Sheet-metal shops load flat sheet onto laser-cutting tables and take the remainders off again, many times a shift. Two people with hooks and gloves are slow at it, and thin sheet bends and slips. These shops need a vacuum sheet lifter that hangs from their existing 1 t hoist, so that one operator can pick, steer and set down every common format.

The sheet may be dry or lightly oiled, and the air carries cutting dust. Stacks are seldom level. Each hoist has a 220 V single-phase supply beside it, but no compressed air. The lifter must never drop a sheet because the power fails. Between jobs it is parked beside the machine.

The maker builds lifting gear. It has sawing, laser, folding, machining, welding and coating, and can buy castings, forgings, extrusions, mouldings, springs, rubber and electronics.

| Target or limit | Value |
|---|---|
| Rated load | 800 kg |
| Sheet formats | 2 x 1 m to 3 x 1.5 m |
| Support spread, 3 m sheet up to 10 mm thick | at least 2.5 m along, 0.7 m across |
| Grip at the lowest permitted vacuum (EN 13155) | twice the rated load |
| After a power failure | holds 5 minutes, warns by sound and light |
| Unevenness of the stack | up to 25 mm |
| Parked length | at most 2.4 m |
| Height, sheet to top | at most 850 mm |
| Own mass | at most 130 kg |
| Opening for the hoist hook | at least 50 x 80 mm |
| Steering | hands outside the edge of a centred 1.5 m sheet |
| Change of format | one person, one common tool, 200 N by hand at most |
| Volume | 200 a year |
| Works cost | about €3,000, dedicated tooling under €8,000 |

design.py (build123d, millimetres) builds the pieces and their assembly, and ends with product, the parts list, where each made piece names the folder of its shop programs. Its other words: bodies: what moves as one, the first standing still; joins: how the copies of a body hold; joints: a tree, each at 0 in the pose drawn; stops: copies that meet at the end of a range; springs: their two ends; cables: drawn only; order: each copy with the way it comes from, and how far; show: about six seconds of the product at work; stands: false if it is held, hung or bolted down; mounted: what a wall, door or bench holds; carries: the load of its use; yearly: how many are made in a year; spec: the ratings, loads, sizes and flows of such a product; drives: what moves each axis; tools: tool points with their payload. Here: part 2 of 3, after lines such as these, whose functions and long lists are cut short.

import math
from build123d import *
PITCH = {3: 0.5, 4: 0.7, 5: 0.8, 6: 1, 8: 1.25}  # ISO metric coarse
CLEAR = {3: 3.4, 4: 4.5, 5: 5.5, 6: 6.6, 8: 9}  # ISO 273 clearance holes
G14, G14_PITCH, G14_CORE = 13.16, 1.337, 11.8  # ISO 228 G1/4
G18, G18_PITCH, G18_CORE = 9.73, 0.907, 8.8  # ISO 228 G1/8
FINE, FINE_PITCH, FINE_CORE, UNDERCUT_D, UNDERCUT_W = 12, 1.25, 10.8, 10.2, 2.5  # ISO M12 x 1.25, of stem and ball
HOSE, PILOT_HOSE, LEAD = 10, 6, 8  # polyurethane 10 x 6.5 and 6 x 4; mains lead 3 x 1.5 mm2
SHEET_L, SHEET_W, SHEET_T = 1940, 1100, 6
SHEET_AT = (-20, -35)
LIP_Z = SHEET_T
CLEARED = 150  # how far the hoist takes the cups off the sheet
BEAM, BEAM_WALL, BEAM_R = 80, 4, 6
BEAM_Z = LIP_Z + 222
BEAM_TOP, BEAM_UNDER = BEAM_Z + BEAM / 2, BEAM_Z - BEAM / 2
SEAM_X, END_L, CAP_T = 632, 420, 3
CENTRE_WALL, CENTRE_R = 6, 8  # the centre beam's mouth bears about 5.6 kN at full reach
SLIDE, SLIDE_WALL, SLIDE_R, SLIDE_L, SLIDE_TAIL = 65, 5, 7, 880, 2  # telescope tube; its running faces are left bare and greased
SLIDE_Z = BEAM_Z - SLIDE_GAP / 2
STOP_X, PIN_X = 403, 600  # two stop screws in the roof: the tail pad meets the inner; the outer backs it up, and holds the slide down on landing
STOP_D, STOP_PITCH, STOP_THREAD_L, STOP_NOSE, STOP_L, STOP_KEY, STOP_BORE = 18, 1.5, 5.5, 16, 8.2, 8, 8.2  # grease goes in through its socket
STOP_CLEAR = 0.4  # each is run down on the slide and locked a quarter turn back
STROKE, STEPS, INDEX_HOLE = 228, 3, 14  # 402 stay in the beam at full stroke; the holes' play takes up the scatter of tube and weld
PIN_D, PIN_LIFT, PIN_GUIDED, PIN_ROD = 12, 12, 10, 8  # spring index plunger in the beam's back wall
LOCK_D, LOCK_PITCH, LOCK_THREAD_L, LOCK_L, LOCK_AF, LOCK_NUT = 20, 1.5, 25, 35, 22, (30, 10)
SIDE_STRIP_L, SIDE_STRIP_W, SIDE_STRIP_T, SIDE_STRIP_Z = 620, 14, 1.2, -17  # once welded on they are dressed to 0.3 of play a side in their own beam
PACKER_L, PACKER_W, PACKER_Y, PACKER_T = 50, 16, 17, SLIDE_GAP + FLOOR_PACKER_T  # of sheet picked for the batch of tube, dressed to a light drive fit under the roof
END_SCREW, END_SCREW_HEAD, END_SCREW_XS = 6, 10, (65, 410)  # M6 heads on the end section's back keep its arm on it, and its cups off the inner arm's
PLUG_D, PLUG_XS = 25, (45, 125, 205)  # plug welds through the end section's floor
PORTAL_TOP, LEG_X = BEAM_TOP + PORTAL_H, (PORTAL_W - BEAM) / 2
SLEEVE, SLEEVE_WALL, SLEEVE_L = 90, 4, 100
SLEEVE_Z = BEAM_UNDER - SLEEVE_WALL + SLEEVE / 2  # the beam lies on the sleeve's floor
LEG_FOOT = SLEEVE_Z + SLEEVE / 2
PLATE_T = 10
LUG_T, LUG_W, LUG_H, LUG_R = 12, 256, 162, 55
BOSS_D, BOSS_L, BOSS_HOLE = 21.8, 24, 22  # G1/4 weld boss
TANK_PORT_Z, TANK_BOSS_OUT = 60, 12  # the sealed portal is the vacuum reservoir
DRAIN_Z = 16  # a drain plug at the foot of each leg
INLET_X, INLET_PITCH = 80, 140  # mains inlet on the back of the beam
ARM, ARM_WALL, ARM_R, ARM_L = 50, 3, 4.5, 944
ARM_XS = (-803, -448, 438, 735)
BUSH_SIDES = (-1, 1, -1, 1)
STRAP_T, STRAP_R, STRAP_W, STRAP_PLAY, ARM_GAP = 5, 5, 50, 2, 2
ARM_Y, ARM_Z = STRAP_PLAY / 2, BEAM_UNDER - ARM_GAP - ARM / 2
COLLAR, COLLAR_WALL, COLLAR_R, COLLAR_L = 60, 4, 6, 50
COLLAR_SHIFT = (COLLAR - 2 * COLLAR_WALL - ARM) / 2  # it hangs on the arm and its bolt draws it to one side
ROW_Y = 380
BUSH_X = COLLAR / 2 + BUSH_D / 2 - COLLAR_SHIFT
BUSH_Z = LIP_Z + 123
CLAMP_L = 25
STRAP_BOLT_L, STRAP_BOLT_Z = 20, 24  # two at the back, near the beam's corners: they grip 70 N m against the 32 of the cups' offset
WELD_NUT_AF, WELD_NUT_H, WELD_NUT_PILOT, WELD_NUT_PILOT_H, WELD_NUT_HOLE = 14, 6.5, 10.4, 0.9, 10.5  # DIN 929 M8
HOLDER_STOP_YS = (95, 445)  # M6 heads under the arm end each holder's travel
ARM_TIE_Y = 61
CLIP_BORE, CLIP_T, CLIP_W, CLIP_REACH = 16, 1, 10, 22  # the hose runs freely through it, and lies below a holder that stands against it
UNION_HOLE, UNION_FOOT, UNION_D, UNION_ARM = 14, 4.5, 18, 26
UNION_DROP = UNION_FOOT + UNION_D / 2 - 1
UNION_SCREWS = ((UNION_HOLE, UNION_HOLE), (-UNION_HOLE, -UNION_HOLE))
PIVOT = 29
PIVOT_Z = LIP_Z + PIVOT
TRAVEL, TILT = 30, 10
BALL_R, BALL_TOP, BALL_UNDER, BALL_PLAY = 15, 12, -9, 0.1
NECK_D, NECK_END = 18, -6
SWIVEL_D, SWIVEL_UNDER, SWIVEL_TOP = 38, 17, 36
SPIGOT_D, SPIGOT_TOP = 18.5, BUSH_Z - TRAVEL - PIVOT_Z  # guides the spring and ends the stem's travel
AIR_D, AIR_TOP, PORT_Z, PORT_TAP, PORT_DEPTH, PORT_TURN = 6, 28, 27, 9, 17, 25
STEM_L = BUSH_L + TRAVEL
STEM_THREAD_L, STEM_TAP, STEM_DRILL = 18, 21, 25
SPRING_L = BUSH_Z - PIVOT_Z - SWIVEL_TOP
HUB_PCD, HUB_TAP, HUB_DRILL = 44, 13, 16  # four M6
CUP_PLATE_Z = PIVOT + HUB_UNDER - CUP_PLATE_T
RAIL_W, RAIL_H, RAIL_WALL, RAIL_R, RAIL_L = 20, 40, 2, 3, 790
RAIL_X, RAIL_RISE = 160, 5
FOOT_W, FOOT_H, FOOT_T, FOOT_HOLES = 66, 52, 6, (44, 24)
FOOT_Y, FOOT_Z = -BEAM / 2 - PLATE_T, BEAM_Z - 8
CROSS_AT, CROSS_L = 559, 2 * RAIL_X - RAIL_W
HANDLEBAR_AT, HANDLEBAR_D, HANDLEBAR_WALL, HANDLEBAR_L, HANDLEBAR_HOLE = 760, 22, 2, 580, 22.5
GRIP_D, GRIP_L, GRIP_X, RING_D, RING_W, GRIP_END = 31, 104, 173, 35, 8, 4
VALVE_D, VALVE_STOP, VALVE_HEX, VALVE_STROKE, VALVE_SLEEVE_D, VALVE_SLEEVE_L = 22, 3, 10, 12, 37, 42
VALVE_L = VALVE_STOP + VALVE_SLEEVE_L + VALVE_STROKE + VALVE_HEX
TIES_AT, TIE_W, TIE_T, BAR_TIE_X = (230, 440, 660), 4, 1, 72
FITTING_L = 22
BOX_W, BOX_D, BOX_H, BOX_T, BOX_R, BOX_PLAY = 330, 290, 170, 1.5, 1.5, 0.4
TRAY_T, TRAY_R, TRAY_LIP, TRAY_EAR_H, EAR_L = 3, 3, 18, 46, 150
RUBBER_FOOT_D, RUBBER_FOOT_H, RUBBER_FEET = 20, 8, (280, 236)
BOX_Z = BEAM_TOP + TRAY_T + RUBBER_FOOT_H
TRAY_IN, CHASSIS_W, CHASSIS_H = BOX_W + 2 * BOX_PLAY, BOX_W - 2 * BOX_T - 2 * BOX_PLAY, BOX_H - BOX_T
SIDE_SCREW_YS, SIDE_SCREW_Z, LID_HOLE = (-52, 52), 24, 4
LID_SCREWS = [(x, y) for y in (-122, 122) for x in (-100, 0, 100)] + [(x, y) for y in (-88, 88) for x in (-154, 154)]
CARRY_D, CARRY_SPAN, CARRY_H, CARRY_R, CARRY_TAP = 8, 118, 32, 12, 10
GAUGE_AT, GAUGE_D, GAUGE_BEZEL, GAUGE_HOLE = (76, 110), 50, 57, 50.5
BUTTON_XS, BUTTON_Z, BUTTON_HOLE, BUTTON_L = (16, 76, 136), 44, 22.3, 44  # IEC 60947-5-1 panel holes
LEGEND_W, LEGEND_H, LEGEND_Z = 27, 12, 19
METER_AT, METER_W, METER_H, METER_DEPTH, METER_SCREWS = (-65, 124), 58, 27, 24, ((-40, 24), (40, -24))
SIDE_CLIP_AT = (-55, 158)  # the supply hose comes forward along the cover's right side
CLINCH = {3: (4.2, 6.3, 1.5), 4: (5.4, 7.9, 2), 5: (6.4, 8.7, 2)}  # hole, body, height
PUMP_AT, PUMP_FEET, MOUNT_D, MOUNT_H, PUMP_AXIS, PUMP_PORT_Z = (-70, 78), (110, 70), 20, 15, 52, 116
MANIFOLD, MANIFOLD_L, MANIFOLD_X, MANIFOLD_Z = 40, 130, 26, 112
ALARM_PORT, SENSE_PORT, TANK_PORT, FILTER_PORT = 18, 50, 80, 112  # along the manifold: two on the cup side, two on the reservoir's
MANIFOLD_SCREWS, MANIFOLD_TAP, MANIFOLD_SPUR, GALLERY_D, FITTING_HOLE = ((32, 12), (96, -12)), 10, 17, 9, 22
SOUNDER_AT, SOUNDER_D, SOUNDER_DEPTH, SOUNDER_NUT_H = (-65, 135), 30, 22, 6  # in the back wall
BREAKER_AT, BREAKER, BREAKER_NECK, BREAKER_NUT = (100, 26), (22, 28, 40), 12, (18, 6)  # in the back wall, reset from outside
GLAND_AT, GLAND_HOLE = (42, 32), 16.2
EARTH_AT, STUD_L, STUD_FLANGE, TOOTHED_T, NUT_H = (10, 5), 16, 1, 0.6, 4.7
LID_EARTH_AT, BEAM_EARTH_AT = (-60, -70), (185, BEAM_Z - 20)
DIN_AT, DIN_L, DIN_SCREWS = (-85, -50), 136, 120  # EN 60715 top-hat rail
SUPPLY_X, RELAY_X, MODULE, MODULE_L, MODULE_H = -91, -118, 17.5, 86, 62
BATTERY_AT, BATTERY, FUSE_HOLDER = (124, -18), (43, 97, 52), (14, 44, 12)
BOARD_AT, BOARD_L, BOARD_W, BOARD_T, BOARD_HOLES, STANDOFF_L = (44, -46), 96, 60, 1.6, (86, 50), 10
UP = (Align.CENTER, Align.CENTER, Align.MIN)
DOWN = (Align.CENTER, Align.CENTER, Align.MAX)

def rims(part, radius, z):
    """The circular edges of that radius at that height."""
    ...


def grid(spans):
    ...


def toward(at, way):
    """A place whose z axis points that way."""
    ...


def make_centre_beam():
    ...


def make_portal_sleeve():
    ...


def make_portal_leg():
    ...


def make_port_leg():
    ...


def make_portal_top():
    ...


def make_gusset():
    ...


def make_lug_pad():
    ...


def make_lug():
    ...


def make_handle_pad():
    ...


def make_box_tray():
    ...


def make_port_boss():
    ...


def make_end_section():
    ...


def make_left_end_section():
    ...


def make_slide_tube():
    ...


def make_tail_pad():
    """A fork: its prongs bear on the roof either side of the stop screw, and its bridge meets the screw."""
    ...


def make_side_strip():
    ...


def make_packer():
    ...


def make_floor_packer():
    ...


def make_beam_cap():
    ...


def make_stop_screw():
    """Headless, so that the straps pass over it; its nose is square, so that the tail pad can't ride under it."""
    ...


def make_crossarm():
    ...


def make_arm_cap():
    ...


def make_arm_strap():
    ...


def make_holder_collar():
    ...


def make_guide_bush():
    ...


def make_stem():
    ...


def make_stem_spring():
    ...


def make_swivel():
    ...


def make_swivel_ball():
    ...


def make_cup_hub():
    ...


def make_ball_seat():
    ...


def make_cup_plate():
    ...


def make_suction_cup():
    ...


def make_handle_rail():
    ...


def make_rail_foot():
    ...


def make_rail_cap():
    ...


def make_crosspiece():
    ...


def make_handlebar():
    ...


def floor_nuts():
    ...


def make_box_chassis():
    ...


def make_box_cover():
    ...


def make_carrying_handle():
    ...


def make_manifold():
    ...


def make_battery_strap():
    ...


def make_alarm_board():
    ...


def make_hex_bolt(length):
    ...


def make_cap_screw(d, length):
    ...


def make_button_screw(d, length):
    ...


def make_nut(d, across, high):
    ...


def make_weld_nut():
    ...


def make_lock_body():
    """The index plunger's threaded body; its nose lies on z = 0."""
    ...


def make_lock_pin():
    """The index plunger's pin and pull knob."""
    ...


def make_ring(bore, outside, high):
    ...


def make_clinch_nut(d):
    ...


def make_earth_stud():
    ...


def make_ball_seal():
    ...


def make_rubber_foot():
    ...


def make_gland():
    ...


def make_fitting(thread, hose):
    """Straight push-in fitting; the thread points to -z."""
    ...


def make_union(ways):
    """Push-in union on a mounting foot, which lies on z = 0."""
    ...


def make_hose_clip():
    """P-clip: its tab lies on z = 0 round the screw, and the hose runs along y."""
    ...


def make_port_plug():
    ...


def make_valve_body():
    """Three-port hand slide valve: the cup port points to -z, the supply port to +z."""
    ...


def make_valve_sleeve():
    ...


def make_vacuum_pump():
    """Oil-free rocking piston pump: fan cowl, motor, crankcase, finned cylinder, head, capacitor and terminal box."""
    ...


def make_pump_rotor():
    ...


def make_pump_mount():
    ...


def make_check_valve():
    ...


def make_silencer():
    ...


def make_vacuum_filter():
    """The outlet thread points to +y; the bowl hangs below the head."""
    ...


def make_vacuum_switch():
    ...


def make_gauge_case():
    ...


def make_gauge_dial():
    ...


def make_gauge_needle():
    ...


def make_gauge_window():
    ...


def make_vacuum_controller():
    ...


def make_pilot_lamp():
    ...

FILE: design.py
def make_button_body():
    with BuildPart() as button:
        Cylinder(14.5, 11, align=UP)
        chamfer(rims(button, 14.5, 11), 1.5)
        Cylinder(11, 18, align=DOWN)
        Cylinder(10, BUTTON_L, align=DOWN)
        with Locations((0, 0, 11)):
            Cylinder(11.5, 7, align=DOWN, mode=Mode.SUBTRACT)
    return button.part


def make_button_cap():
    with BuildPart() as cap:
        Cylinder(11.5, 9, align=UP)
        fillet(rims(cap, 11.5, 9), 1.5)
    return cap.part


def make_sounder():
    with BuildPart() as sounder:
        Cylinder(21, 16, align=UP)
        fillet(rims(sounder, 21, 16), 3)
        Cylinder(SOUNDER_D / 2, SOUNDER_DEPTH, align=DOWN)
        with Locations((0, 0, 16)):
            Cylinder(5, 10, align=DOWN, mode=Mode.SUBTRACT)
    return sounder.part


def make_circuit_breaker():
    """Its shoulder lies on z = 0; the neck and the reset button point to +z."""
    with BuildPart() as breaker:
        Box(*BREAKER, align=DOWN)
        Cylinder(BREAKER_NECK / 2, 11, align=UP)
        Cylinder(3.5, 18, align=UP)
    return breaker.part


def make_legend_plate():
    with BuildPart() as plate:
        with BuildSketch():
            RectangleRounded(LEGEND_W, LEGEND_H, 1)
        extrude(amount=0.8)
    return plate.part


def make_din_rail():
    with BuildPart() as rail:
        with BuildSketch(Plane.YZ):
            Polygon((0, 0), (13.5, 0), (13.5, 6.5), (17.5, 6.5), (17.5, 7.5), (12.5, 7.5), (12.5, 1), (0, 1), align=None)
            mirror(about=Plane.YZ)
        extrude(amount=DIN_L / 2, both=True)
        with GridLocations(DIN_SCREWS, 0, 2, 1):
            Hole(CLEAR[4] / 2)
    return rail.part


def make_rail_module(units):
    """DIN 43880 housing with its clip under the rail's lips; wires enter its shoulders."""
    width = units * MODULE
    with BuildPart() as module:
        with BuildSketch(Plane.YZ):
            Polygon((0, 7.5), (17.5, 7.5), (17.5, 6.5), (16, 6.5), (16, 3), (MODULE_L / 2, 3), (MODULE_L / 2, MODULE_H - 14), (22.5, MODULE_H - 14),
                    (22.5, MODULE_H), (0, MODULE_H), align=None)
            mirror(about=Plane.YZ)
        extrude(amount=width / 2, both=True)
    return module.part


def make_battery():
    with BuildPart() as battery:
        Box(*BATTERY, align=UP)
        fillet(battery.edges().group_by(Axis.Z)[-1], 2)
        with Locations(*[(side * 16, 38, BATTERY[2]) for side in (-1, 1)]):
            Box(4.8, 0.8, 6, align=UP)
    return battery.part


def make_battery_fuse():
    with BuildPart() as holder:
        Box(*FUSE_HOLDER, align=UP)
        fillet(holder.edges().filter_by(Axis.Y).group_by(Axis.Z)[-1], 3)
    return holder.part


def make_mains_inlet():
    """IEC 60309 surface inlet; its back lies on z = 0, its pins point to +y."""
    with BuildPart() as inlet:
        with BuildSketch():
            RectangleRounded(44, INLET_PITCH + 16, 6)
            with GridLocations(0, INLET_PITCH, 1, 2):
                Circle(CLEAR[4] / 2, mode=Mode.SUBTRACT)
        extrude(amount=4)
        Box(44, 60, 30, align=UP)
        with Locations(toward((0, -42, 34), (0, 1, 0))):
            Cylinder(24, 88, align=UP)
        with Locations(toward((0, 46, 34), (0, 1, 0))):
            Cylinder(22, 36, align=DOWN, mode=Mode.SUBTRACT)
            with PolarLocations(8.75, 3, start_angle=90):
                with Locations((0, 0, -36)):
                    Cylinder(2.5, 32, align=UP)
        with Locations(toward((0, -42, 34), (0, -1, 0))):
            Cylinder(10, 16, align=UP)
            Cylinder(LEAD / 2, 16, align=UP, mode=Mode.SUBTRACT)
    return inlet.part


# ================================================================ bought: grips, ties and the load
def make_grip():
    with BuildPart() as grip:
        Cylinder(HANDLEBAR_D / 2 + 1.5, GRIP_L + 2 * RING_W, align=UP)
        with Locations((0, 0, RING_W)):
            Cylinder(GRIP_D / 2, GRIP_L, align=UP)
        Hole(HANDLEBAR_D / 2)
    return grip.part


def make_grip_ring():
    with BuildPart() as ring:
        Cylinder(RING_D / 2, RING_W, align=UP)
        chamfer(ring.edges().filter_by(GeomType.CIRCLE), 1)
        Hole(HANDLEBAR_D / 2 + 1.5)
    return ring.part


def make_grip_end():
    with BuildPart() as end:
        Cylinder(GRIP_D / 2, GRIP_END, align=UP)
        fillet(rims(end, GRIP_D / 2, GRIP_END), 2.5)
    return end.part


def make_tie(held, hose_at):
    """A cable tie drawn round a section and the hose beside it."""
    with BuildPart() as tie:
        with BuildSketch():
            add(held)
            with Locations(hose_at):
                Circle(HOSE / 2 + 0.2)
            inside = make_hull()
            offset(amount=TIE_T)
            add(inside, mode=Mode.SUBTRACT)
        extrude(amount=TIE_W / 2, both=True)
    return tie.part


def make_steel_sheet():
    with BuildPart() as sheet:
        Box(SHEET_L, SHEET_W, SHEET_T, align=UP)
    return sheet.part


# ================================================================ places
SIDES = (-1, 1)
X, Y, Z = Vector(1, 0, 0), Vector(0, 1, 0), Vector(0, 0, 1)
ENDS = [Rot(0, 0, 180), Rot(0, 0, 0)]  # the left and the right extension
ARMS = [Pos(x, ARM_Y, ARM_Z) for x in ARM_XS]
LOCKS = [toward((side * PIN_X, BEAM / 2 - CENTRE_WALL, BEAM_Z), Y) for side in SIDES]
STRAP_BOLTS = [toward((x, BEAM / 2, BEAM_Z + side * STRAP_BOLT_Z), Y) for x in ARM_XS for side in SIDES]
STATIONS = [(k, row) for k in range(len(ARM_XS)) for row in SIDES]
HOLDER_STOPS = [ARMS[k] * toward((0, row * y, -ARM / 2 - CLIP_T * (k in (1, 2) and row * y == HOLDER_STOP_YS[0])), -Z)
                for k, row in STATIONS for y in HOLDER_STOP_YS]  # one on each inner arm also holds a hose clip
HOLDERS = [Pos(ARM_XS[k], row * ROW_Y, 0) * Rot(0, 0, 90 - 90 * BUSH_SIDES[k]) for k, row in STATIONS]
PIVOTS = [Pos(ARM_XS[k] + BUSH_SIDES[k] * BUSH_X, row * ROW_Y, PIVOT_Z) for k, row in STATIONS]
SWIVELS = [at * Rot(0, 0, 90 + 90 * row - row * BUSH_SIDES[k] * PORT_TURN) for at, (k, row) in zip(PIVOTS, STATIONS)]
CUP_PORTS = [at * toward((0, SWIVEL_D / 2, PORT_Z), Y) for at in SWIVELS]
UNIONS = [Pos(0, 0, BEAM_UNDER)] + [arm * Pos(0, 0, -ARM / 2) for arm in ARMS]
HANDLE = Pos(0, FOOT_Y - FOOT_T, FOOT_Z) * Rot(0, 0, -90) * Rot(0, -RAIL_RISE, 0)  # x along the rails, y to the right
VALVE = HANDLE * toward((CROSS_AT + BOSS_L / 2, 0, 0), X)
GRIPS = [HANDLE * toward((HANDLEBAR_AT, side * GRIP_X, 0), Y * side) for side in SIDES]
FEET = [Plane(origin=(side * RAIL_X, FOOT_Y, FOOT_Z), x_dir=X, z_dir=-Y).location for side in SIDES]
TANK_BOSS = toward((LEG_X, BEAM / 2 + TANK_BOSS_OUT, LEG_FOOT + TANK_PORT_Z), Y)
DRAINS = [toward((side * LEG_X, BEAM / 2 + TANK_BOSS_OUT, LEG_FOOT + DRAIN_Z), Y) for side in SIDES]
INLET = Plane(origin=(INLET_X, BEAM / 2, BEAM_Z), x_dir=-Z, z_dir=Y).location
BOX = Pos(0, 0, BOX_Z)
FLOOR = BOX * Pos(0, 0, BOX_T)
PANEL = BOX * Plane.XZ.offset(BOX_D / 2).location  # x to the right, y up, z toward the operator
PUMP = FLOOR * Pos(*PUMP_AT, MOUNT_H)
PUMP_IN, PUMP_OUT = PUMP * toward((55, -30, PUMP_PORT_Z), -Y), PUMP * toward((25, 0, PUMP_PORT_Z), -X)
BLOCK = BOX * Pos(MANIFOLD_X, BOX_D / 2 - BOX_T - MANIFOLD / 2, MANIFOLD_Z)
FILTER = BLOCK * Pos(FILTER_PORT, MANIFOLD / 2, 0) * Rot(0, 0, 180)  # outside the back wall, where its bowl is seen and drained
ALARM, ARMING = (BLOCK * toward((x, -MANIFOLD / 2, 0), -Y) for x in (ALARM_PORT, SENSE_PORT))
SOUNDER = BOX * toward((SOUNDER_AT[0], BOX_D / 2, SOUNDER_AT[1]), Y)
BREAKER_NECK_AT = BOX * Plane(origin=(BREAKER_AT[0], BOX_D / 2 - BOX_T, BREAKER_AT[1]), x_dir=X, z_dir=Y).location
CLIPS = [*[ARMS[k] * Plane(origin=(0, HOLDER_STOP_YS[0], -ARM / 2), x_dir=X * side, z_dir=-Z).location for k, side in zip((1, 2), SIDES)],
         BOX * Plane(origin=(BOX_W / 2, *SIDE_CLIP_AT), x_dir=-Z, z_dir=X).location]  # under the inner arms, and on the cover
GLAND = BOX * toward((GLAND_AT[0], BOX_D / 2, GLAND_AT[1]), Y)
GAUGE, METER = PANEL * Pos(*GAUGE_AT, 0), PANEL * Pos(*METER_AT, -BOX_T)
BUTTONS = [PANEL * Pos(x, BUTTON_Z, 0) for x in BUTTON_XS]
BOARD = BOX * Pos(*BOARD_AT, STANDOFF_L)
EARTHS = [FLOOR * Pos(*EARTH_AT, 0), BOX * toward((*LID_EARTH_AT, CHASSIS_H), -Z), toward((BEAM_EARTH_AT[0], BEAM / 2, BEAM_EARTH_AT[1]), Y)]  # chassis, cover, frame
FITTINGS = {"tank": TANK_BOSS, "valve supply": VALVE * Pos(0, 0, VALVE_L), "valve cups": VALVE * Pos(0, 0, -BOSS_L) * Rot(180, 0, 0),
            "pump": PUMP_IN * Pos(0, 0, 34), "filter": FILTER * toward((0, -46, 0), -Y),
            "manifold pump": BLOCK * toward((TANK_PORT, -MANIFOLD / 2, 0), -Y),
            "manifold tank": BLOCK * toward((TANK_PORT, MANIFOLD / 2, 0), Y), "manifold sense": BLOCK * toward((SENSE_PORT, MANIFOLD / 2, 0), Y)}
PILOT_FITTINGS = [BLOCK * toward((FILTER_PORT, -MANIFOLD / 2, 0), -Y), BLOCK * toward((SENSE_PORT, 0, -MANIFOLD / 2), -Z)]  # controller, gauge
RAIL_HOSE = (-RAIL_W / 2 - HOSE / 2 - 0.2, -8)  # beside the right rail, below its middle
BAR_HOSE = (-HANDLEBAR_D / 2 - HOSE / 2 - 0.2, 0)  # behind the handlebar's middle

if __name__ == "__main__":
    centre_beam, portal_sleeve, portal_leg, port_leg, portal_top = make_centre_beam(), make_portal_sleeve(), make_portal_leg(), make_port_leg(), make_portal_top()
    gusset, lug_pad, lug, handle_pad, box_tray, port_boss = make_gusset(), make_lug_pad(), make_lug(), make_handle_pad(), make_box_tray(), make_port_boss()
    slide_tube, beam_cap, tail_pad, packer = make_slide_tube(), make_beam_cap(), make_tail_pad(), make_packer()
    side_strip, floor_packer, stop_screw, end_screw = make_side_strip(), make_floor_packer(), make_stop_screw(), make_cap_screw(END_SCREW, 6)
    lock_body, lock_pin, lock_nut = make_lock_body(), make_lock_pin(), make_nut(LOCK_D, *LOCK_NUT)
    crossarm, arm_cap, arm_strap, holder_collar, guide_bush = make_crossarm(), make_arm_cap(), make_arm_strap(), make_holder_collar(), make_guide_bush()
    weld_nut, strap_bolt, holder_bolt = make_weld_nut(), make_hex_bolt(STRAP_BOLT_L), make_hex_bolt(CLAMP_L)
    stem, stem_spring, swivel, swivel_ball, cup_hub = make_stem(), make_stem_spring(), make_swivel(), make_swivel_ball(), make_cup_hub()
    ball_seat, ball_seal, cup_plate, suction_cup, hub_screw = make_ball_seat(), make_ball_seal(), make_cup_plate(), make_suction_cup(), make_cap_screw(6, 16)
    handle_rail, rail_foot, rail_cap, crosspiece, handlebar = make_handle_rail(), make_rail_foot(), make_rail_cap(), make_crosspiece(), make_handlebar()
    handle_screw, grip, grip_ring, grip_end = make_cap_screw(8, 14), make_grip(), make_grip_ring(), make_grip_end()
    rail_tie = make_tie(RectangleRounded(RAIL_W, RAIL_H, RAIL_R), RAIL_HOSE)
    bar_tie = make_tie(Circle(HANDLEBAR_D / 2), BAR_HOSE)
    arm_tie = make_tie(RectangleRounded(ARM, ARM, ARM_R), (0, -ARM / 2 - UNION_DROP))
    hose_clip, port_plug, vacuum_switch = make_hose_clip(), make_port_plug(), make_vacuum_switch()
    cup_fitting, hose_fitting, pilot_fitting = make_fitting(G18, HOSE), make_fitting(G14, HOSE), make_fitting(G14, PILOT_HOSE)
    hose_cross, hose_tee = make_union((X, -X, Y, -Y)), make_union((Y, -Y, X))
    screw_m3, screw_m4, screw_m5, tray_screw = make_button_screw(3, 8), make_button_screw(4, 8), make_button_screw(5, 8), make_button_screw(5, 12)
    clinch_m3, clinch_m4, clinch_m5 = make_clinch_nut(3), make_clinch_nut(4), make_clinch_nut(5)
    nut_m5, standoff, washer = make_nut(5, 8, NUT_H), make_ring(3, CLINCH[3][0], STANDOFF_L), make_ring(5.3, 15, 1.2)
    earth_stud, toothed_washer = make_earth_stud(), make_ring(5.3, 10, TOOTHED_T)
    rubber_foot, pump_mount, panel_nut, legend_plate = make_rubber_foot(), make_pump_mount(), make_ring(22, 30, 7), make_legend_plate()

    assembly = Compound(children=[
        Pos(0, 0, BEAM_Z) * centre_beam,  # Centre beam-1
        *[Pos(side * LEG_X, 0, SLEEVE_Z) * portal_sleeve for side in SIDES],  # Portal sleeve
        Pos(-LEG_X, 0, LEG_FOOT) * portal_leg,  # Portal leg-1
        Pos(LEG_X, 0, LEG_FOOT) * port_leg,  # Port leg-1
        Pos(0, 0, PORTAL_TOP - BEAM / 2) * portal_top,  # Portal top-1
        *[end * Pos(BEAM / 2 - LEG_X, PLATE_T / 2, PORTAL_TOP - BEAM) * Rot(90, 0, 0) * gusset for end in ENDS],  # Gusset
        Pos(0, 0, PORTAL_TOP) * lug_pad,  # Lug pad-1
        Pos(0, LUG_T / 2, PORTAL_TOP + PLATE_T) * Rot(90, 0, 0) * lug,  # Lug-1
        *[foot * Pos(0, 0, -PLATE_T) * handle_pad for foot in FEET],  # Handle pad
        Pos(0, 0, BEAM_TOP) * box_tray,  # Box tray-1
        *[at * port_boss for at in (TANK_BOSS, VALVE, *DRAINS)],  # Port boss
        *[at * port_plug for at in DRAINS],  # Drain plug
        INLET * make_mains_inlet(),  # Mains inlet-1
        Pos(-SEAM_X, 0, BEAM_Z) * make_left_end_section(),  # Left end section-1
        Pos(SEAM_X, 0, BEAM_Z) * make_end_section(),  # End section-1
        *[end * Pos(SLIDE_TAIL, 0, SLIDE_Z) * slide_tube for end in ENDS],  # Slide tube
        *[end * Pos(SLIDE_TAIL, 0, SLIDE_Z + SLIDE / 2) * tail_pad for end in ENDS],  # Tail pad
        *[end * Pos(SLIDE_TAIL + SIDE_STRIP_L / 2, side * SLIDE / 2, SLIDE_Z + SIDE_STRIP_Z) * Rot(-90 * side, 0, 0) * side_strip for end in ENDS for side in SIDES],  # Side strip
        *[end * Pos(SLIDE_TAIL + SLIDE_L - PACKER_L / 2, side * PACKER_Y, SLIDE_Z + SLIDE / 2) * packer for end in ENDS for side in SIDES],  # Packer
        *[end * Pos(SEAM_X + PLUG_XS[1], 0, BEAM_UNDER + BEAM_WALL) * floor_packer for end in ENDS],  # Floor packer
        *[end * Pos(SEAM_X + END_L, 0, BEAM_Z) * Plane.YZ.location * beam_cap for end in ENDS],  # Beam cap
        *[end * Pos(x, 0, SLIDE_Z + SLIDE / 2 + STOP_CLEAR + STOP_L) * stop_screw for end in ENDS for x in (STOP_X, PIN_X)],  # Stop screw
        *[at * lock_body for at in LOCKS],  # Lock body
        *[at * lock_pin for at in LOCKS],  # Lock pin
        *[at * Pos(0, 0, CENTRE_WALL) * lock_nut for at in LOCKS],  # Lock nut
        *[toward((side * (SEAM_X + x), BEAM / 2, BEAM_Z), Y) * end_screw for side in SIDES for x in END_SCREW_XS],  # End screw
        *[arm * crossarm for arm in ARMS],  # Crossarm
        *[arm * Rot(-90 * row, 0, 0) * Pos(0, 0, ARM_L / 2) * arm_cap for arm in ARMS for row in SIDES],  # Arm cap
        *[arm * Pos(0, 0, ARM / 2) * arm_strap for arm in ARMS],  # Arm strap
        *[at * Pos(0, 0, STRAP_PLAY + STRAP_T) * weld_nut for at in STRAP_BOLTS],  # Strap nut
        *[at * Pos(0, 0, STRAP_BOLT_L) * strap_bolt for at in STRAP_BOLTS],  # Strap bolt
        *[at * end_screw for at in HOLDER_STOPS],  # Holder stop
        *[arm * Pos(0, row * ARM_TIE_Y, 0) * Plane.XZ.location * arm_tie for arm in ARMS for row in SIDES],  # Arm tie
        *[at * hose_clip for at in CLIPS],  # Hose clip
        *[at * Pos(-COLLAR_SHIFT, 0, ARM_Z - COLLAR_SHIFT) * holder_collar for at in HOLDERS],  # Holder collar
        *[at * Pos(BUSH_X, 0, BUSH_Z) * guide_bush for at in HOLDERS],  # Guide bush
        *[at * toward((-COLLAR_SHIFT - COLLAR / 2, 0, ARM_Z - COLLAR_SHIFT), -X) * weld_nut for at in HOLDERS],  # Holder nut
        *[at * toward((-ARM / 2 - CLAMP_L, 0, ARM_Z - COLLAR_SHIFT), -X) * holder_bolt for at in HOLDERS],  # Holder bolt
        *[at * Pos(0, 0, SPIGOT_TOP + STEM_L) * stem for at in PIVOTS],  # Stem
        *[at * Pos(0, 0, SWIVEL_TOP) * stem_spring for at in PIVOTS],  # Stem spring
        *[at * swivel for at in SWIVELS],  # Swivel
        *[at * swivel_ball for at in PIVOTS],  # Swivel ball
        *[at * cup_fitting for at in CUP_PORTS],  # Cup fitting
        *[at * cup_hub for at in PIVOTS],  # Cup hub
        *[at * ball_seal for at in PIVOTS],  # Ball seal
        *[at * ball_seat for at in PIVOTS],  # Ball seat
        *[at * Pos(0, 0, CUP_PLATE_Z - PIVOT) * cup_plate for at in PIVOTS],  # Cup plate
        *[at * Pos(0, 0, -PIVOT) * suction_cup for at in PIVOTS],  # Suction cup
        *[at * Rot(0, 0, 90 * k) * toward((HUB_PCD / 2, 0, CUP_PLATE_Z - PIVOT), -Z) * hub_screw for at in PIVOTS for k in range(4)],  # Hub screw
        *[UNIONS[k] * hose_cross for k in (0, 2, 3)],  # Hose cross
        *[UNIONS[k] * hose_tee for k in (1, 4)],  # Hose tee
        *[at * toward((x, y, -UNION_FOOT), -Z) * screw_m3 for at in UNIONS for x, y in UNION_SCREWS],  # Union screw
        *[foot * rail_foot for foot in FEET],  # Rail foot
        *[HANDLE * Pos(0, side * RAIL_X, 0) * handle_rail for side in SIDES],  # Handle rail
        *[HANDLE * Pos(RAIL_L, side * RAIL_X, 0) * Plane.YZ.location * rail_cap for side in SIDES],  # Rail cap
        HANDLE * Pos(CROSS_AT, 0, 0) * crosspiece,  # Crosspiece-1
        HANDLE * toward((HANDLEBAR_AT, 0, 0), Y) * handlebar,  # Handlebar-1
        *[foot * Pos(x, z, FOOT_T) * handle_screw for foot in FEET for x, z in grid(FOOT_HOLES)],  # Handle screw
        *[at * grip for at in GRIPS],  # Grip
        *[at * Pos(0, 0, z) * grip_ring for at in GRIPS for z in (0, RING_W + GRIP_L)],  # Grip ring
        *[at * Pos(0, 0, GRIP_L + 2 * RING_W) * grip_end for at in GRIPS],  # Grip end
        VALVE * make_valve_body(),  # Valve body-1
        VALVE * Pos(0, 0, VALVE_STOP) * make_valve_sleeve(),  # Valve sleeve-1
        *[HANDLE * Pos(along, RAIL_X, 0) * Plane.YZ.location * rail_tie for along in TIES_AT],  # Rail tie
        HANDLE * Pos(HANDLEBAR_AT, BAR_TIE_X, 0) * Plane.XZ.location * bar_tie,  # Bar tie-1
        *[at * hose_fitting for at in FITTINGS.values()],  # Hose fitting
        *[at * pilot_fitting for at in PILOT_FITTINGS],  # Pilot fitting
        BOX * make_box_chassis(),  # Box chassis-1
        BOX * make_box_cover(),  # Box cover-1
        *[BOX * Pos(x, y, 0) * rubber_foot for x, y in grid(RUBBER_FEET)],  # Rubber foot
        *[BOX * toward((x, y, CHASSIS_H - BOX_T), -Z) * clinch_m3 for x, y in LID_SCREWS],  # Lid nut
        *[BOX * Pos(x, y, BOX_H) * screw_m3 for x, y in LID_SCREWS],  # Lid screw
        *[BOX * toward((side * (CHASSIS_W / 2 - BOX_T), y, SIDE_SCREW_Z), X * -side) * clinch_m5 for side in SIDES for y in SIDE_SCREW_YS],  # Side nut
        *[BOX * toward((side * (TRAY_IN / 2 + TRAY_T), y, SIDE_SCREW_Z), X * side) * tray_screw for side in SIDES for y in SIDE_SCREW_YS],  # Tray screw
        *[BOX * toward((x, y, 0), -Z) * clinch_m4 for x, y in floor_nuts()],  # Floor nut
        *[FLOOR * Pos(x, y, high) * screw_m4 for (x, y), high in zip(floor_nuts(), (1, 1, BOX_T, BOX_T))],  # Floor screw
        BOX * Pos(0, 0, BOX_H + 1.2) * make_carrying_handle(),  # Carrying handle-1
        *[BOX * Pos(side * CARRY_SPAN / 2, 0, BOX_H) * washer for side in SIDES],  # Carry washer
        *[BOX * toward((side * CARRY_SPAN / 2, 0, CHASSIS_H), -Z) * make_button_screw(5, 10) for side in SIDES],  # Carry screw
        PUMP * make_vacuum_pump(),  # Vacuum pump-1
        PUMP * toward((0, 0, PUMP_AXIS), X) * make_pump_rotor(),  # Pump rotor-1
        *[PUMP * Pos(x, y, -MOUNT_H) * pump_mount for x, y in grid(PUMP_FEET)],  # Pump mount
        *[PUMP * toward((x, y, -MOUNT_H - BOX_T), -Z) * screw_m5 for x, y in grid(PUMP_FEET)],  # Mount screw
        PUMP_IN * make_check_valve(),  # Check valve-1
        PUMP_OUT * make_silencer(),  # Silencer-1
        BLOCK * make_manifold(),  # Manifold-1
        *[BLOCK * toward((x, 0, 0), X * side) * port_plug for x, side in zip((0, MANIFOLD_L), SIDES)],  # Port plug
        *[BLOCK * toward((x, MANIFOLD / 2 + BOX_T, z), Y) * make_button_screw(5, 10) for x, z in MANIFOLD_SCREWS],  # Manifold screw
        FILTER * make_vacuum_filter(),  # Vacuum filter-1
        ALARM * vacuum_switch,  # Alarm switch-1
        ARMING * vacuum_switch,  # Arming switch-1
        SOUNDER * make_sounder(),  # Sounder-1
        SOUNDER * Pos(0, 0, -BOX_T - SOUNDER_NUT_H) * make_ring(SOUNDER_D, 38, SOUNDER_NUT_H),  # Sounder nut-1
        CLIPS[2] * Pos(0, 0, -BOX_T) * Rot(180, 0, 0) * clinch_m5,  # Clip nut-1
        CLIPS[2] * Pos(0, 0, CLIP_T) * screw_m5,  # Clip screw-1
        GAUGE * make_gauge_case(),  # Gauge case-1
        GAUGE * make_gauge_dial(),  # Gauge dial-1
        GAUGE * Pos(0, 0, 2) * Rot(0, 0, 171) * make_gauge_needle(),  # Gauge needle-1
        GAUGE * Pos(0, 0, 4) * make_gauge_window(),  # Gauge window-1
        GAUGE * Pos(0, 0, -BOX_T - 8) * make_ring(GAUGE_D, 60, 8),  # Gauge nut-1
        METER * make_vacuum_controller(),  # Vacuum controller-1
        *[METER * Pos(x, z, BOX_T) * screw_m3 for x, z in METER_SCREWS],  # Controller screw

        BUTTONS[0] * make_pilot_lamp(),  # Green lamp-1
        BUTTONS[1] * make_button_body(),  # Power switch-1
        BUTTONS[1] * Pos(0, 0, 4) * make_button_cap(),  # Power button-1
        BUTTONS[2] * make_pilot_lamp(),  # Blue lamp-1
        *[at * Pos(0, 0, -BOX_T - 7) * panel_nut for at in BUTTONS],  # Panel nut
        *[PANEL * Pos(x, LEGEND_Z, 0) * legend_plate for x in BUTTON_XS],  # Legend plate
        FLOOR * Pos(*DIN_AT, 0) * make_din_rail(),  # DIN rail-1
        BREAKER_NECK_AT * make_circuit_breaker(),  # Circuit breaker-1
        BREAKER_NECK_AT * Pos(0, 0, BOX_T) * make_nut(BREAKER_NECK, *BREAKER_NUT),  # Breaker nut-1
        FLOOR * Pos(SUPPLY_X, DIN_AT[1], 0) * make_rail_module(2),  # Power supply-1
        FLOOR * Pos(RELAY_X, DIN_AT[1], 0) * make_rail_module(1),  # Pump relay-1
        FLOOR * Pos(*BATTERY_AT, 0) * make_battery(),  # Alarm battery-1
        FLOOR * Pos(*BATTERY_AT, 0) * make_battery_strap(),  # Battery strap-1
        FLOOR * Pos(*BATTERY_AT, BATTERY[2] + BOX_T) * make_battery_fuse(),  # Battery fuse-1
        *[BOARD * Pos(x, y, -STANDOFF_L) * standoff for x, y in grid(BOARD_HOLES)],  # Standoff
        BOARD * make_alarm_board(),  # Alarm board-1
        *[BOARD * Pos(x, y, BOARD_T) * screw_m3 for x, y in grid(BOARD_HOLES)],  # Board screw
        GLAND * make_gland(),  # Cable gland-1
        GLAND * Pos(0, 0, -BOX_T - 5) * make_nut(16, 22, 5),  # Gland nut-1
        *[at * earth_stud for at in EARTHS],  # Earth stud
        *[at * Pos(0, 0, STUD_FLANGE) * toothed_washer for at in EARTHS],  # Toothed washer
        *[at * Pos(0, 0, STUD_FLANGE + TOOTHED_T + k * NUT_H) * nut_m5 for at in EARTHS for k in range(2)],  # Earth nut
        *[INLET * Pos(0, side * INLET_PITCH / 2, 4) * screw_m4 for side in SIDES],  # Inlet screw
        Pos(*SHEET_AT, 0) * make_steel_sheet(),  # Steel sheet-1
    ])


# ================================================================ the product
def copies(name, *numbers):
    return [f"{name}-{n}" for n in numbers]


def each(name, count):
    return copies(name, *range(1, count + 1))


def xyz(vector):
    return [round(v, 3) + 0.0 for v in vector]


def point(place, x=0, y=0, z=0):
    return (place * Pos(x, y, z)).position


def way(place, x=0, y=0, z=1):
    return point(place, x, y, z) - place.position


def made(name, material, finish, **more):
    return {name: {"folder": name.lower().replace(" ", "_"), "material": material, "finish": finish, **more}}


def unit(name, bought, finish, material, grams, *threads, **more):
    return {name: {"bought": bought, "finish": finish, "material": material, "grams": grams, **({"threads": list(threads)} if threads else {}), **more}}


def thread(male, d, pitch, start, end):
    """A thread between two points, or two heights on the z axis."""
    start, end = ([0, 0, p] if isinstance(p, (int, float)) else list(p) for p in (start, end))
    return {"male": male, "d": d, "pitch": pitch, "from": start, "to": end}


def pipe(male, start, end):
    return thread(male, G14, G14_PITCH, start, end)


S235, S355, DC01, TURNING_STEEL = "mild steel S235", "structural steel S355", "steel DC01", "free-cutting steel 11SMnPb30"
WHITE, BOX_WHITE, YELLOW_ZINC, BLUE = "#f2f2f4 paint", "#e9e9e6 paint", "brass", "#1690c8 paint"
GAUGE_UNIT, SWITCH_UNIT = "panel vacuum gauge 50 mm, 0 to -100 kPa, push-in 6", "latching push button switch 22 mm, 24 V 5 A, with red 12 V 20 mA lamp on terminals of its own"
PUMP_UNIT = "oil-free piston vacuum pump, 60 l/min, -92 kPa, with induction motor 220 V 200 W, fan, run capacitor and thermal cut-out"
VALVE_UNIT, GRIP_UNIT = "hand slide valve 3/2, G1/4", "lock-on handlebar grip 22 x 120 with clamp rings"
LOCK_UNIT = "index plunger M20x1.5, hardened pin 12, stroke 12, return spring 15 to 40 N, pull knob with rest position"

pieces = {}
for name in ("Centre beam", "Portal sleeve", "Portal leg", "Port leg", "Portal top", "End section", "Left end section", "Slide tube", "Crossarm", "Lug",
             "Arm strap", "Holder collar", "Handle rail"):
    pieces |= made(name, S355, WHITE)  # the arm strap is the folding grade S355MC, whose tight bend clears the beam's corner
for name in ("Gusset", "Lug pad", "Handle pad", "Box tray", "Port boss", "Beam cap", "Tail pad", "Side strip", "Packer", "Floor packer", "Arm cap", "Guide bush",
             "Rail foot", "Rail cap", "Crosspiece", "Handlebar"):
    pieces |= made(name, S235, WHITE)
for entry in (
    made("Stop screw", "steel C45", "blackened steel", threads=[thread(True, STOP_D, STOP_PITCH, 0, -STOP_THREAD_L)]),
    made("Stem", "steel C45", "zinc steel", threads=[thread(True, FINE, FINE_PITCH, -STEM_L - UNDERCUT_W, -STEM_L - STEM_THREAD_L)]),
    made("Stem spring", "spring steel", "#55585c steel"),
    made("Swivel", TURNING_STEEL, YELLOW_ZINC, threads=[thread(False, FINE, FINE_PITCH, SPIGOT_TOP, SPIGOT_TOP - STEM_TAP),
                                                        thread(True, FINE, FINE_PITCH, BALL_TOP - UNDERCUT_W, NECK_END)]),
    made("Swivel ball", "brass C360", "brass", threads=[thread(False, FINE, FINE_PITCH, BALL_TOP, BALL_UNDER)]),
    made("Cup hub", TURNING_STEEL, YELLOW_ZINC),
    made("Ball seat", "acetal (POM)", "white plastic"),
    made("Cup plate", S235, "#55585c steel"),
    made("Suction cup", "rubber NBR", "black rubber"),
    made("Box chassis", DC01, BOX_WHITE),
    made("Box cover", DC01, BOX_WHITE),
    made("Battery strap", DC01, "zinc steel"),
    made("Carrying handle", "stainless steel 304", "chrome"),
    made("Manifold", "aluminium 6061-T6", "aluminium"),
    made("Alarm board", "FR4", "green"),
    *[unit(name, "weld nut DIN 929 M8", WHITE, S235, 6, thread(False, 8, PITCH[8], -WELD_NUT_PILOT_H, WELD_NUT_H)) for name in ("Strap nut", "Holder nut")],
    unit("Lock body", LOCK_UNIT, "blackened steel", "steel", 70, thread(True, LOCK_D, LOCK_PITCH, 0, LOCK_THREAD_L)),
    unit("Lock pin", LOCK_UNIT, "black plastic", "steel", 45),
    unit("Earth stud", "weld stud ISO 13918 PT M5x16", "copper", S235, 2.5, thread(True, 5, PITCH[5], STUD_FLANGE, STUD_L)),
    unit("Carry washer", "washer ISO 7093 M5", "chrome", "stainless steel 304", 1.5),
    unit("Toothed washer", "toothed lock washer DIN 6797 A 5.3", "zinc steel", "spring steel", 0.3),
    unit("Cup fitting", "push-in hose fitting 10 mm, R1/8 with sealant", "nickel", "brass", 20, thread(True, G18, G18_PITCH, 0, -8)),
    unit("Hose fitting", "push-in hose fitting 10 mm, G1/4", "nickel", "brass", 22, pipe(True, 0, -8)),
    unit("Pilot fitting", "push-in hose fitting 6 mm, G1/4", "nickel", "brass", 16, pipe(True, 0, -8)),
    unit("Hose cross", "push-in cross union 10 mm with foot", "nickel", "brass", 90),
    unit("Hose tee", "push-in tee union 10 mm with foot", "nickel", "brass", 75),
    unit("Hose clip", f"P-clip {CLIP_BORE} mm with rounded edges", "zinc steel", "steel", 5),
    *[unit(name, "screw plug DIN 908 G1/4 with seal", "nickel", "brass", 14, pipe(True, 0, -8)) for name in ("Port plug", "Drain plug")],
    unit("Valve body", VALVE_UNIT, "nickel", "brass", 150, pipe(True, 0, -10), pipe(False, VALVE_L, VALVE_L - 11)),
    unit("Valve sleeve", VALVE_UNIT, BLUE, "aluminium", 55),
    unit("Grip", GRIP_UNIT, "black rubber", "rubber", 45),
    unit("Grip ring", GRIP_UNIT, BLUE, "aluminium", 9),
    unit("Grip end", GRIP_UNIT, "black plastic", "PA6", 3),
    unit("Rail tie", "cable tie 200 x 4", "white plastic", "PA6", 1, flexible=True),
    unit("Bar tie", "cable tie 200 x 4", "white plastic", "PA6", 1, flexible=True),
    unit("Arm tie", "cable tie 300 x 4", "white plastic", "PA6", 1, flexible=True),
    unit("Pump rotor", PUMP_UNIT, "steel", "steel", 900),
    unit("Vacuum pump", PUMP_UNIT, "#3a3c40 paint", "aluminium", 3400,
         pipe(False, (55, -30, PUMP_PORT_Z), (55, -18, PUMP_PORT_Z)), pipe(False, (25, 0, PUMP_PORT_Z), (37, 0, PUMP_PORT_Z)),
         *[thread(False, 5, PITCH[5], (x, y, 0), (x, y, 12)) for x, y in grid(PUMP_FEET)]),
    unit("Pump mount", "rubber vibration mount 20 x 15, M5 stud and nut", "black rubber", "rubber NR", 14,
         thread(True, 5, PITCH[5], MOUNT_H, MOUNT_H + 10), thread(False, 5, PITCH[5], 0, 8)),
    unit("Check valve", "vacuum check valve G1/4", "brass", "brass", 60, pipe(True, 0, -9), pipe(False, 34, 23)),
    unit("Silencer", "sintered exhaust silencer G1/4", "brass", "brass", 16, pipe(True, 0, -8)),
    unit("Vacuum filter", "vacuum water trap and filter G1/4, 40 micron, clear bowl with drain cock", "#b8c4cc plastic", "PC", 110, pipe(True, (0, 0, 0), (0, 9, 0)), pipe(False, (0, -46, 0), (0, -35, 0))),
    unit("Alarm switch", "vacuum switch G1/4, closes at -79 kPa and opens at -77 kPa, 42 V 2 A", "brass", "brass", 90, pipe(True, 0, -9)),
    unit("Arming switch", "vacuum switch G1/4, closes at -5 kPa and opens at -3 kPa, 42 V 2 A", "brass", "brass", 90, pipe(True, 0, -9)),
    unit("Sounder", "panel sounder M30, warbling, 105 dB(A) at 1 m, 12 V 100 mA", "black plastic", "PA6 V0", 45, thread(True, SOUNDER_D, 1.5, 0, -SOUNDER_DEPTH)),
    unit("Sounder nut", "panel ring nut M30x1.5", "black plastic", "PA6", 4, thread(False, SOUNDER_D, 1.5, 0, SOUNDER_NUT_H)),
    unit("Gauge case", GAUGE_UNIT, "black plastic", "ABS", 70, thread(True, GAUGE_D, 1.5, 0, -26)),
    unit("Gauge dial", GAUGE_UNIT, "#e4e6f4 paint", "aluminium", 5),
    unit("Gauge needle", GAUGE_UNIT, "black paint", "aluminium", 0.2),
    unit("Gauge window", GAUGE_UNIT, "clear", "PC", 2),
    unit("Gauge nut", "gauge ring nut M50x1.5", "black plastic", "PA6", 8, thread(False, GAUGE_D, 1.5, 0, 8)),
    unit("Vacuum controller", "digital vacuum controller 12 V 1 W, pump on at -81 kPa and off at -86 kPa", "#3c3c40 plastic", "ABS V0", 90,
         *[thread(False, 3, PITCH[3], (x, y, 0), (x, y, -9)) for x, y in METER_SCREWS]),
    unit("Green lamp", "LED pilot lamp 22 mm, green, 12 V 20 mA", "#14c060 plastic", "PC", 18, thread(True, 22, 1.5, 0, -18)),
    unit("Blue lamp", "LED pilot lamp 22 mm, blue, 12 V 20 mA", "#8fb0ff plastic", "PC", 18, thread(True, 22, 1.5, 0, -18)),
    unit("Power switch", SWITCH_UNIT, "chrome", "PA6 V0", 35, thread(True, 22, 1.5, 0, -18)),
    unit("Power button", SWITCH_UNIT, "#cc1f34 plastic", "PC", 4),
    unit("Panel nut", "panel ring nut M22x1.5", "black plastic", "PA6", 3, thread(False, 22, 1.5, 0, 7)),
    unit("Legend plate", "self-adhesive legend plate 27 x 12", "black plastic", "ABS", 0.3),
    unit("DIN rail", "top-hat rail EN 60715 35 x 7.5", "zinc steel", "steel", 45),
    unit("Circuit breaker", "panel circuit breaker two-pole 250 V 4 A, push to reset, neck M12x1", "black plastic", "PA6 V0", 45, thread(True, BREAKER_NECK, 1, 0, 11)),
    unit("Power supply", "power supply 220 V to 14.1 V 2 A, with rail clip", "dark grey plastic", "PC V0", 120),
    unit("Pump relay", "relay module, coil 12 V, contact 250 V 16 A, with rail clip", "#2a5db0 plastic", "PA6 V0", 70),
    unit("Alarm battery", "sealed lead battery 12 V 1.3 Ah", "black plastic", "ABS", 570),
    unit("Battery fuse", "in-line fuse holder with self-adhesive base and fuse 5 x 20, 1 A", "black plastic", "PA6 V0", 8),
    unit("Gland nut", "gland lock nut M16x1.5", "grey plastic", "PA6", 2, thread(False, 16, 1.5, 0, 5)),
    unit("Mains inlet", "mains inlet IEC 60309 230 V 16 A, 2P+E", "#e6e6e6 plastic", "PA6 V0", 140),
    unit("Steel sheet", "steel sheet 6 mm", "#57524e paint", S235, SHEET_L * SHEET_W * SHEET_T * 7.85e-3, prop=True),
):
    pieces |= entry
pieces |= {name: {"bought": size, "finish": "zinc steel"} for name, size in {
    "Strap bolt": "ISO4017 M8x20", "Holder bolt": "ISO4017 M8x25", "Hub screw": "ISO4762 M6x16", "Handle screw": "ISO4762 M8x14",
    "Union screw": "ISO7380 M3x8", "Floor screw": "ISO7380 M4x8", "Lid screw": "ISO7380 M3x8", "Controller screw": "ISO7380 M3x8", "Board screw": "ISO7380 M3x8",
    "Tray screw": "ISO7380 M5x12", "Carry screw": "ISO7380 M5x10", "Manifold screw": "ISO7380 M5x10", "Mount screw": "ISO7380 M5x8",
    "Lid nut": "CLINCH M3", "Floor nut": "CLINCH M4", "Side nut": "CLINCH M5", "Standoff": "STANDOFF M3x10", "Earth nut": "ISO4032 M5",
    "Inlet screw": "ISO7380 M4x8", "End screw": "ISO4762 M6x6", "Holder stop": "ISO4762 M6x6", "Lock nut": "ISO4035 M20x1.5", "Breaker nut": "ISO4035 M12x1",
    "Clip nut": "CLINCH M5", "Clip screw": "ISO7380 M5x8"}.items()}
pieces |= {"Ball seal": {"bought": "ORING 29.5x2", "material": "rubber NBR"}, "Rubber foot": {"bought": "FOOT 20x8"}, "Cable gland": {"bought": "GLAND M16"}}


# ---------------------------------------------------------------- bodies and joints
HANDS, END_SECTIONS = ("left", "right"), ("Left end section-1", "End section-1")
ARM_NAMES = ("left outer arm", "left inner arm", "right inner arm", "right outer arm")
ARM_ON = ("left extension", "frame", "frame", "right extension")
ARM_UNIONS = ("Hose tee-1", "Hose cross-2", "Hose cross-3", "Hose tee-2")
OUTWARD = [X * math.copysign(1, x) for x in ARM_XS]
CUPS = range(1, len(STATIONS) + 1)
bodies = {"frame": ["Centre beam-1"], "pump": ["Pump rotor-1"], "valve sleeve": ["Valve sleeve-1"], "sheet": ["Steel sheet-1"]}
joints, stops, springs, joins = [], [], [], []


def slide(name, on, at, axis, low, high, **more):
    joints.append({"name": name, "type": "slide", "on": on, "moves": name, "at": xyz(at), "axis": xyz(axis), "range": [low, high], **more})


def stop(joint, at, *between):
    stops.append({"joint": joint, "at": at, "between": list(between)})


def join(how, piece, *others):
    joins.extend([piece, other, how] for other in others)


slide("sheet", "frame", (0, 0, LIP_Z), Z, -CLEARED, TRAVEL, loose=True, after={f"stem {n}": TRAVEL for n in CUPS})
joints.append({"name": "pump", "type": "hinge", "on": "frame", "moves": "pump", "at": xyz(point(PUMP, z=PUMP_AXIS)), "axis": [1, 0, 0]})
slide("valve sleeve", "frame", point(VALVE), way(VALVE), 0, VALVE_STROKE, holds_by=["Valve sleeve-1", "Valve body-1"])  # by the drag of its own seals
stop("valve sleeve", 0, "Valve sleeve-1", "Valve body-1")
stop("valve sleeve", VALVE_STROKE, "Valve sleeve-1", "Valve body-1")
# Sheet up to 12 thick bends to follow the beam, and is lifted at any reach. Thicker plate is lifted with the extensions in and the arms
# spread evenly, about 440 and 770 from the middle: then no cup carries more than 1.1 kN of the 800 kg.
for n, (side, hand) in enumerate(zip(SIDES, HANDS), 1):
    name, pin, pair = f"{hand} extension", f"{hand} pin", (2 * n - 1, 2 * n)
    strips = [f"Tail pad-{n}", f"Floor packer-{n}", *copies("Side strip", *pair), *copies("Packer", *pair)]
    bodies[name], bodies[pin] = [END_SECTIONS[n - 1], f"Slide tube-{n}", f"Beam cap-{n}", *strips, *copies("End screw", *pair)], [f"Lock pin-{n}"]
    slide(pin, "frame", point(LOCKS[n - 1]), Y, 0, PIN_LIFT, holds_by=[f"Lock pin-{n}", f"Lock body-{n}"])  # its own spring keeps it in; a quarter turn parks it out
    stop(pin, 0, f"Lock pin-{n}", f"Lock body-{n}")
    stop(pin, PIN_LIFT, f"Lock pin-{n}", f"Lock body-{n}")
    slide(name, "frame", (side * SEAM_X, 0, BEAM_Z), X * side, 0, STROKE, after={pin: PIN_LIFT}, holds_by=[f"Lock pin-{n}", f"Slide tube-{n}"])  # at each index hole
    stop(name, 0, END_SECTIONS[n - 1], "Centre beam-1")
    stop(name, STROKE, f"Tail pad-{n}", f"Stop screw-{2 * n - 1}")
    join("weld", f"Slide tube-{n}", *strips)
    join("weld", END_SECTIONS[n - 1], f"Floor packer-{n}", f"Beam cap-{n}")
for k, (name, on, x) in enumerate(zip(ARM_NAMES, ARM_ON, ARM_XS)):
    n, end = k + 1, 1 + (x > 0)
    pair = (2 * n - 1, 2 * n)
    bodies[name] = [f"Crossarm-{n}", f"Arm strap-{n}", ARM_UNIONS[k], *copies("Union screw", 2 * n + 1, 2 * n + 2), *copies("Holder stop", *range(4 * n - 3, 4 * n + 1)),
                    *[copy for piece in ("Strap nut", "Strap bolt", "Arm cap", "Arm tie") for copy in copies(piece, *pair)]]
    if on == "frame":
        bodies[name].append(f"Hose clip-{end}")
        tube, ends = "Centre beam-1", {f"Portal sleeve-{end}": LEG_X + SLEEVE_L / 2, f"Lock nut-{end}": PIN_X - LOCK_NUT[0] / 2}
    else:
        tube, ends = END_SECTIONS[end - 1], {f"End screw-{2 * end - 1 + i}": SEAM_X + END_SCREW_XS[i] - side * END_SCREW_HEAD / 2 for i, side in enumerate(SIDES)}
    limits = [face - side * STRAP_W / 2 - abs(x) for face, side in zip(ends.values(), SIDES)]
    slide(name, on, (x, 0, BEAM_Z), OUTWARD[k], *limits, holds_by=[f"Strap bolt-{2 * n}", tube])
    for limit, piece in zip(limits, ends):
        stop(name, limit, f"Arm strap-{n}", piece)
    join("weld", f"Crossarm-{n}", f"Arm strap-{n}", *copies("Arm cap", *pair))
    join("weld", f"Arm strap-{n}", *copies("Strap nut", *pair))
    join("tie", f"Crossarm-{n}", *copies("Arm tie", *pair))
for n, (k, row), pivot in zip(CUPS, STATIONS, PIVOTS):
    holder, rod, cup = f"holder {n}", f"stem {n}", f"cup {n}"
    bodies[holder] = [f"{name}-{n}" for name in ("Holder collar", "Guide bush", "Holder nut", "Holder bolt", "Stem spring")]
    bodies[rod] = [f"{name}-{n}" for name in ("Stem", "Swivel", "Swivel ball", "Cup fitting")]
    bodies[cup] = [f"{name}-{n}" for name in ("Cup hub", "Ball seal", "Ball seat", "Cup plate", "Suction cup")] + copies("Hub screw", *range(4 * n - 3, 4 * n + 1))
    limits = [y + row * ARM_Y - side * (END_SCREW_HEAD + COLLAR_L) / 2 - ROW_Y for y, side in zip(HOLDER_STOP_YS, SIDES)]
    slide(holder, ARM_NAMES[k], (ARM_XS[k], row * ROW_Y, ARM_Z), Y * row, *limits, holds_by=[f"Holder bolt-{n}", f"Crossarm-{k + 1}"])
    for limit, piece in zip(limits, copies("Holder stop", 2 * n - 1, 2 * n)):
        stop(holder, limit, f"Holder collar-{n}", piece)
    slide(rod, holder, point(pivot, z=SPIGOT_TOP + TRAVEL), Z, 0, TRAVEL)  # the stem also turns in its bush as far as its hose lets it
    stop(rod, 0, f"Stem-{n}", f"Guide bush-{n}")
    stop(rod, TRAVEL, f"Swivel-{n}", f"Guide bush-{n}")
    joints.append({"name": cup, "type": "ball", "on": rod, "moves": cup, "at": xyz(point(pivot)), "axis": [0, 0, 1], "range": [-TILT, TILT],
                   "holds_by": [f"Ball seal-{n}", f"Swivel ball-{n}"]})
    springs.append({"copy": f"Stem spring-{n}", "from": [rod, xyz(point(pivot, z=SWIVEL_TOP))], "to": [holder, xyz(point(pivot, z=SWIVEL_TOP + SPRING_L))]})
    join("weld", f"Holder collar-{n}", f"Guide bush-{n}", f"Holder nut-{n}")
    join("glue", f"Swivel-{n}", f"Stem-{n}", f"Swivel ball-{n}")  # anaerobic compound locks both threads and seals the ball's
    join("overmould", f"Suction cup-{n}", f"Cup plate-{n}")

# The frame's welds are MAG, airtight on the portal; beads are not drawn and plug welds are drawn as open holes
join("weld", "Centre beam-1", *each("Portal sleeve", 2), *each("Handle pad", 2), "Box tray-1")
join("weld", "Portal leg-1", "Portal sleeve-1", "Portal top-1", "Gusset-2", "Port boss-3")
join("weld", "Port leg-1", "Portal sleeve-2", "Portal top-1", "Gusset-1", "Port boss-1", "Port boss-4")
join("weld", "Portal top-1", "Lug pad-1", *each("Gusset", 2))
join("weld", "Lug pad-1", "Lug-1")
join("weld", "Crosspiece-1", "Port boss-2")
for n in (1, 2):
    join("weld", f"Handle rail-{n}", f"Rail foot-{n}", f"Rail cap-{n}", "Crosspiece-1", "Handlebar-1")
    join("clamp", f"Grip-{n}", "Handlebar-1")
join("tie", "Handle rail-2", *each("Rail tie", len(TIES_AT)))
join("tie", "Handlebar-1", "Bar tie-1")
join("press", "Box chassis-1", *each("Lid nut", len(LID_SCREWS)), *each("Side nut", 4), *each("Floor nut", 4), *each("Standoff", 4))
join("press", "Box cover-1", "Clip nut-1")
for n, piece in enumerate(("Box chassis-1", "Box cover-1", "Centre beam-1"), 1):
    join("weld", piece, f"Earth stud-{n}")  # stud welds, masked for the coat
join("glue", "Battery strap-1", "Battery fuse-1")
join("glue", "Gauge case-1", "Gauge dial-1", "Gauge window-1")  # as the gauge is sold
join("press", "Gauge dial-1", "Gauge needle-1")
join("glue", "Box chassis-1", *each("Rubber foot", 4), *each("Legend plate", 3))
join("clamp", "DIN rail-1", "Power supply-1", "Pump relay-1")

# ---------------------------------------------------------------- hoses and wires
# Air: cups - tees and crosses under the arms - centre cross - slide valve - water trap and filter - manifold - check valve - pump - silencer.
#   The portal (5.5 l) hangs on the manifold as the reservoir, and the controller senses it; the gauge and both vacuum switches sense the cup side.
#   The lips seal from 232 mm outward, but lie flat under vacuum and hold on about 192 mm. The alarm trips at -77 kPa.
# 220 V AC, 1.3 A: inlet - lead - 4 A breaker - power supply, and through the pump relay's contact to the pump (200 W). No mains reaches the front panel.
#   Earth runs from the inlet to the stud on the beam, and by the lead to the stud in the chassis, and from there to the pump and the cover.
# 14.1 V DC, 0.5 A: power supply - board J1, live whenever the lifter is plugged in. The red button on J8 switches it to the blue lamp on J5,
#   to the controller on J6, whose output pulls in the pump relay by J7, and to the alarm switch on J3, which holds in the board's relay
#   and lights the green lamp on J4.
# 12 V battery: by its 1 A fuse to J2, unswitched. It floats at 13.5 to 13.8 V, takes 0.1 A at 12 V, and gives current only to an alarm without mains.
# Alarm, 0.12 A from supply or battery: arming switch on J9 - the board relay's resting contact - sounder on J10 and red lamp on J8.
#   With the cups vented it is silent. With any vacuum in them it sounds if that is under 77 kPa, the mains fails or the button is off.
#   Pulling the plug with the cups on a sheet tests the battery, before each shift.
HOSE_BLUE = "#1c48d8 plastic"
cables = []


def hose(*stations, d=HOSE, finish=HOSE_BLUE):
    """A hose through (body, point) or (body, point, direction); where none is given it runs from its one neighbour to the other."""
    spots = [Vector(s[1]) for s in stations]
    ways = [Vector(s[2]) if len(s) > 2 else (spots[i] - spots[i - 1]).normalized() + (spots[i + 1] - spots[i]).normalized() for i, s in enumerate(stations)]
    cables.append({"d": d, "finish": finish, "through": [[s[0], xyz(p), xyz(w.normalized())] for s, p, w in zip(stations, spots, ways)]})


def leaves(place, length=FITTING_L, body="frame"):
    return body, point(place, z=length), way(place)


def enters(place, length=FITTING_L, body="frame"):
    return body, point(place, z=length), -way(place)


def over_lip(x, y, z, body="frame"):
    return body, Vector(x, y, LIP_Z + z)


def in_box(x, y, z):
    return "frame", point(BOX, x, y, z)


def on_handle(along, right, up, *heading):
    return ("frame", point(HANDLE, along, right, up), *[way(HANDLE, *h) for h in heading])


def branch(union, direction):
    return UNIONS[union] * toward((0, 0, -UNION_DROP), direction)


def through_clip(n, heading, body="frame"):
    return body, point(CLIPS[n], CLIP_REACH, 0, CLIP_T + CLIP_BORE - HOSE / 2), heading


def service_loop(k, reach):
    """Spare hose for the travel of extension and arms lies level behind the beam, and is drawn out through the inner arm's clip."""
    out, x, arm = OUTWARD[k].X, ARM_XS[k], ARM_NAMES[k]
    coil = [(80, 22, 134), (128, 95, 150), (175, reach - 95, 150), (150, reach - 5, 140), (75, reach, 132), (30, reach - 85, 126)]
    return [leaves(branch(k + 1, OUTWARD[k]), UNION_ARM, arm), *[over_lip(x + out * aside, y, z, arm) for aside, y, z in coil],
            through_clip(k - 1, -Y, arm), over_lip(x + out * 48, 42, 112, arm)]


def bow(n, k, row):
    """A cup's hose passes its tie and bows out sideways; the stem turns with it, so the slack stays level when the holder is slid in."""
    return [(ARM_NAMES[k], point(branch(k + 1, Y * row), z=ARM_TIE_Y), Y * row), over_lip(ARM_XS[k] - BUSH_SIDES[k] * 55, row * 215, 70, f"holder {n}")]


def wire(colour, *corners, d=2):
    """A wire in the box, laid in straight runs with round corners."""
    spots, bend = [point(BOX, *c) for c in corners], 3.5 * d
    spots = [p for p, q in zip(spots, [None] + spots) if q is None or (p - q).length > 0.01]
    runs = [(b - a).normalized() for a, b in zip(spots, spots[1:])]
    through = [(spots[0], runs[0])]
    for corner, before, after in zip(spots[1:], runs, runs[1:]):
        back = bend * math.tan(math.radians(before.get_angle(after)) / 2)
        through += [(corner - before * back, before), (corner + after * back, after)]
    hose(*[("frame", p, w) for p, w in through + [(spots[-1], runs[-1])]], d=d, finish=f"{colour} plastic")


def span(colour, start, end, level, d=2):
    """A wire that rises from one terminal to a level, crosses there and drops to the other; each end is a list of points from its terminal outward."""
    wire(colour, *start, (*start[-1][:2], level), (*end[-1][:2], level), *end[::-1], d=d)


def clamp_at(x, row):
    return [(x, DIN_AT[1] + row * 33, BOX_T + MODULE_H - 14)]
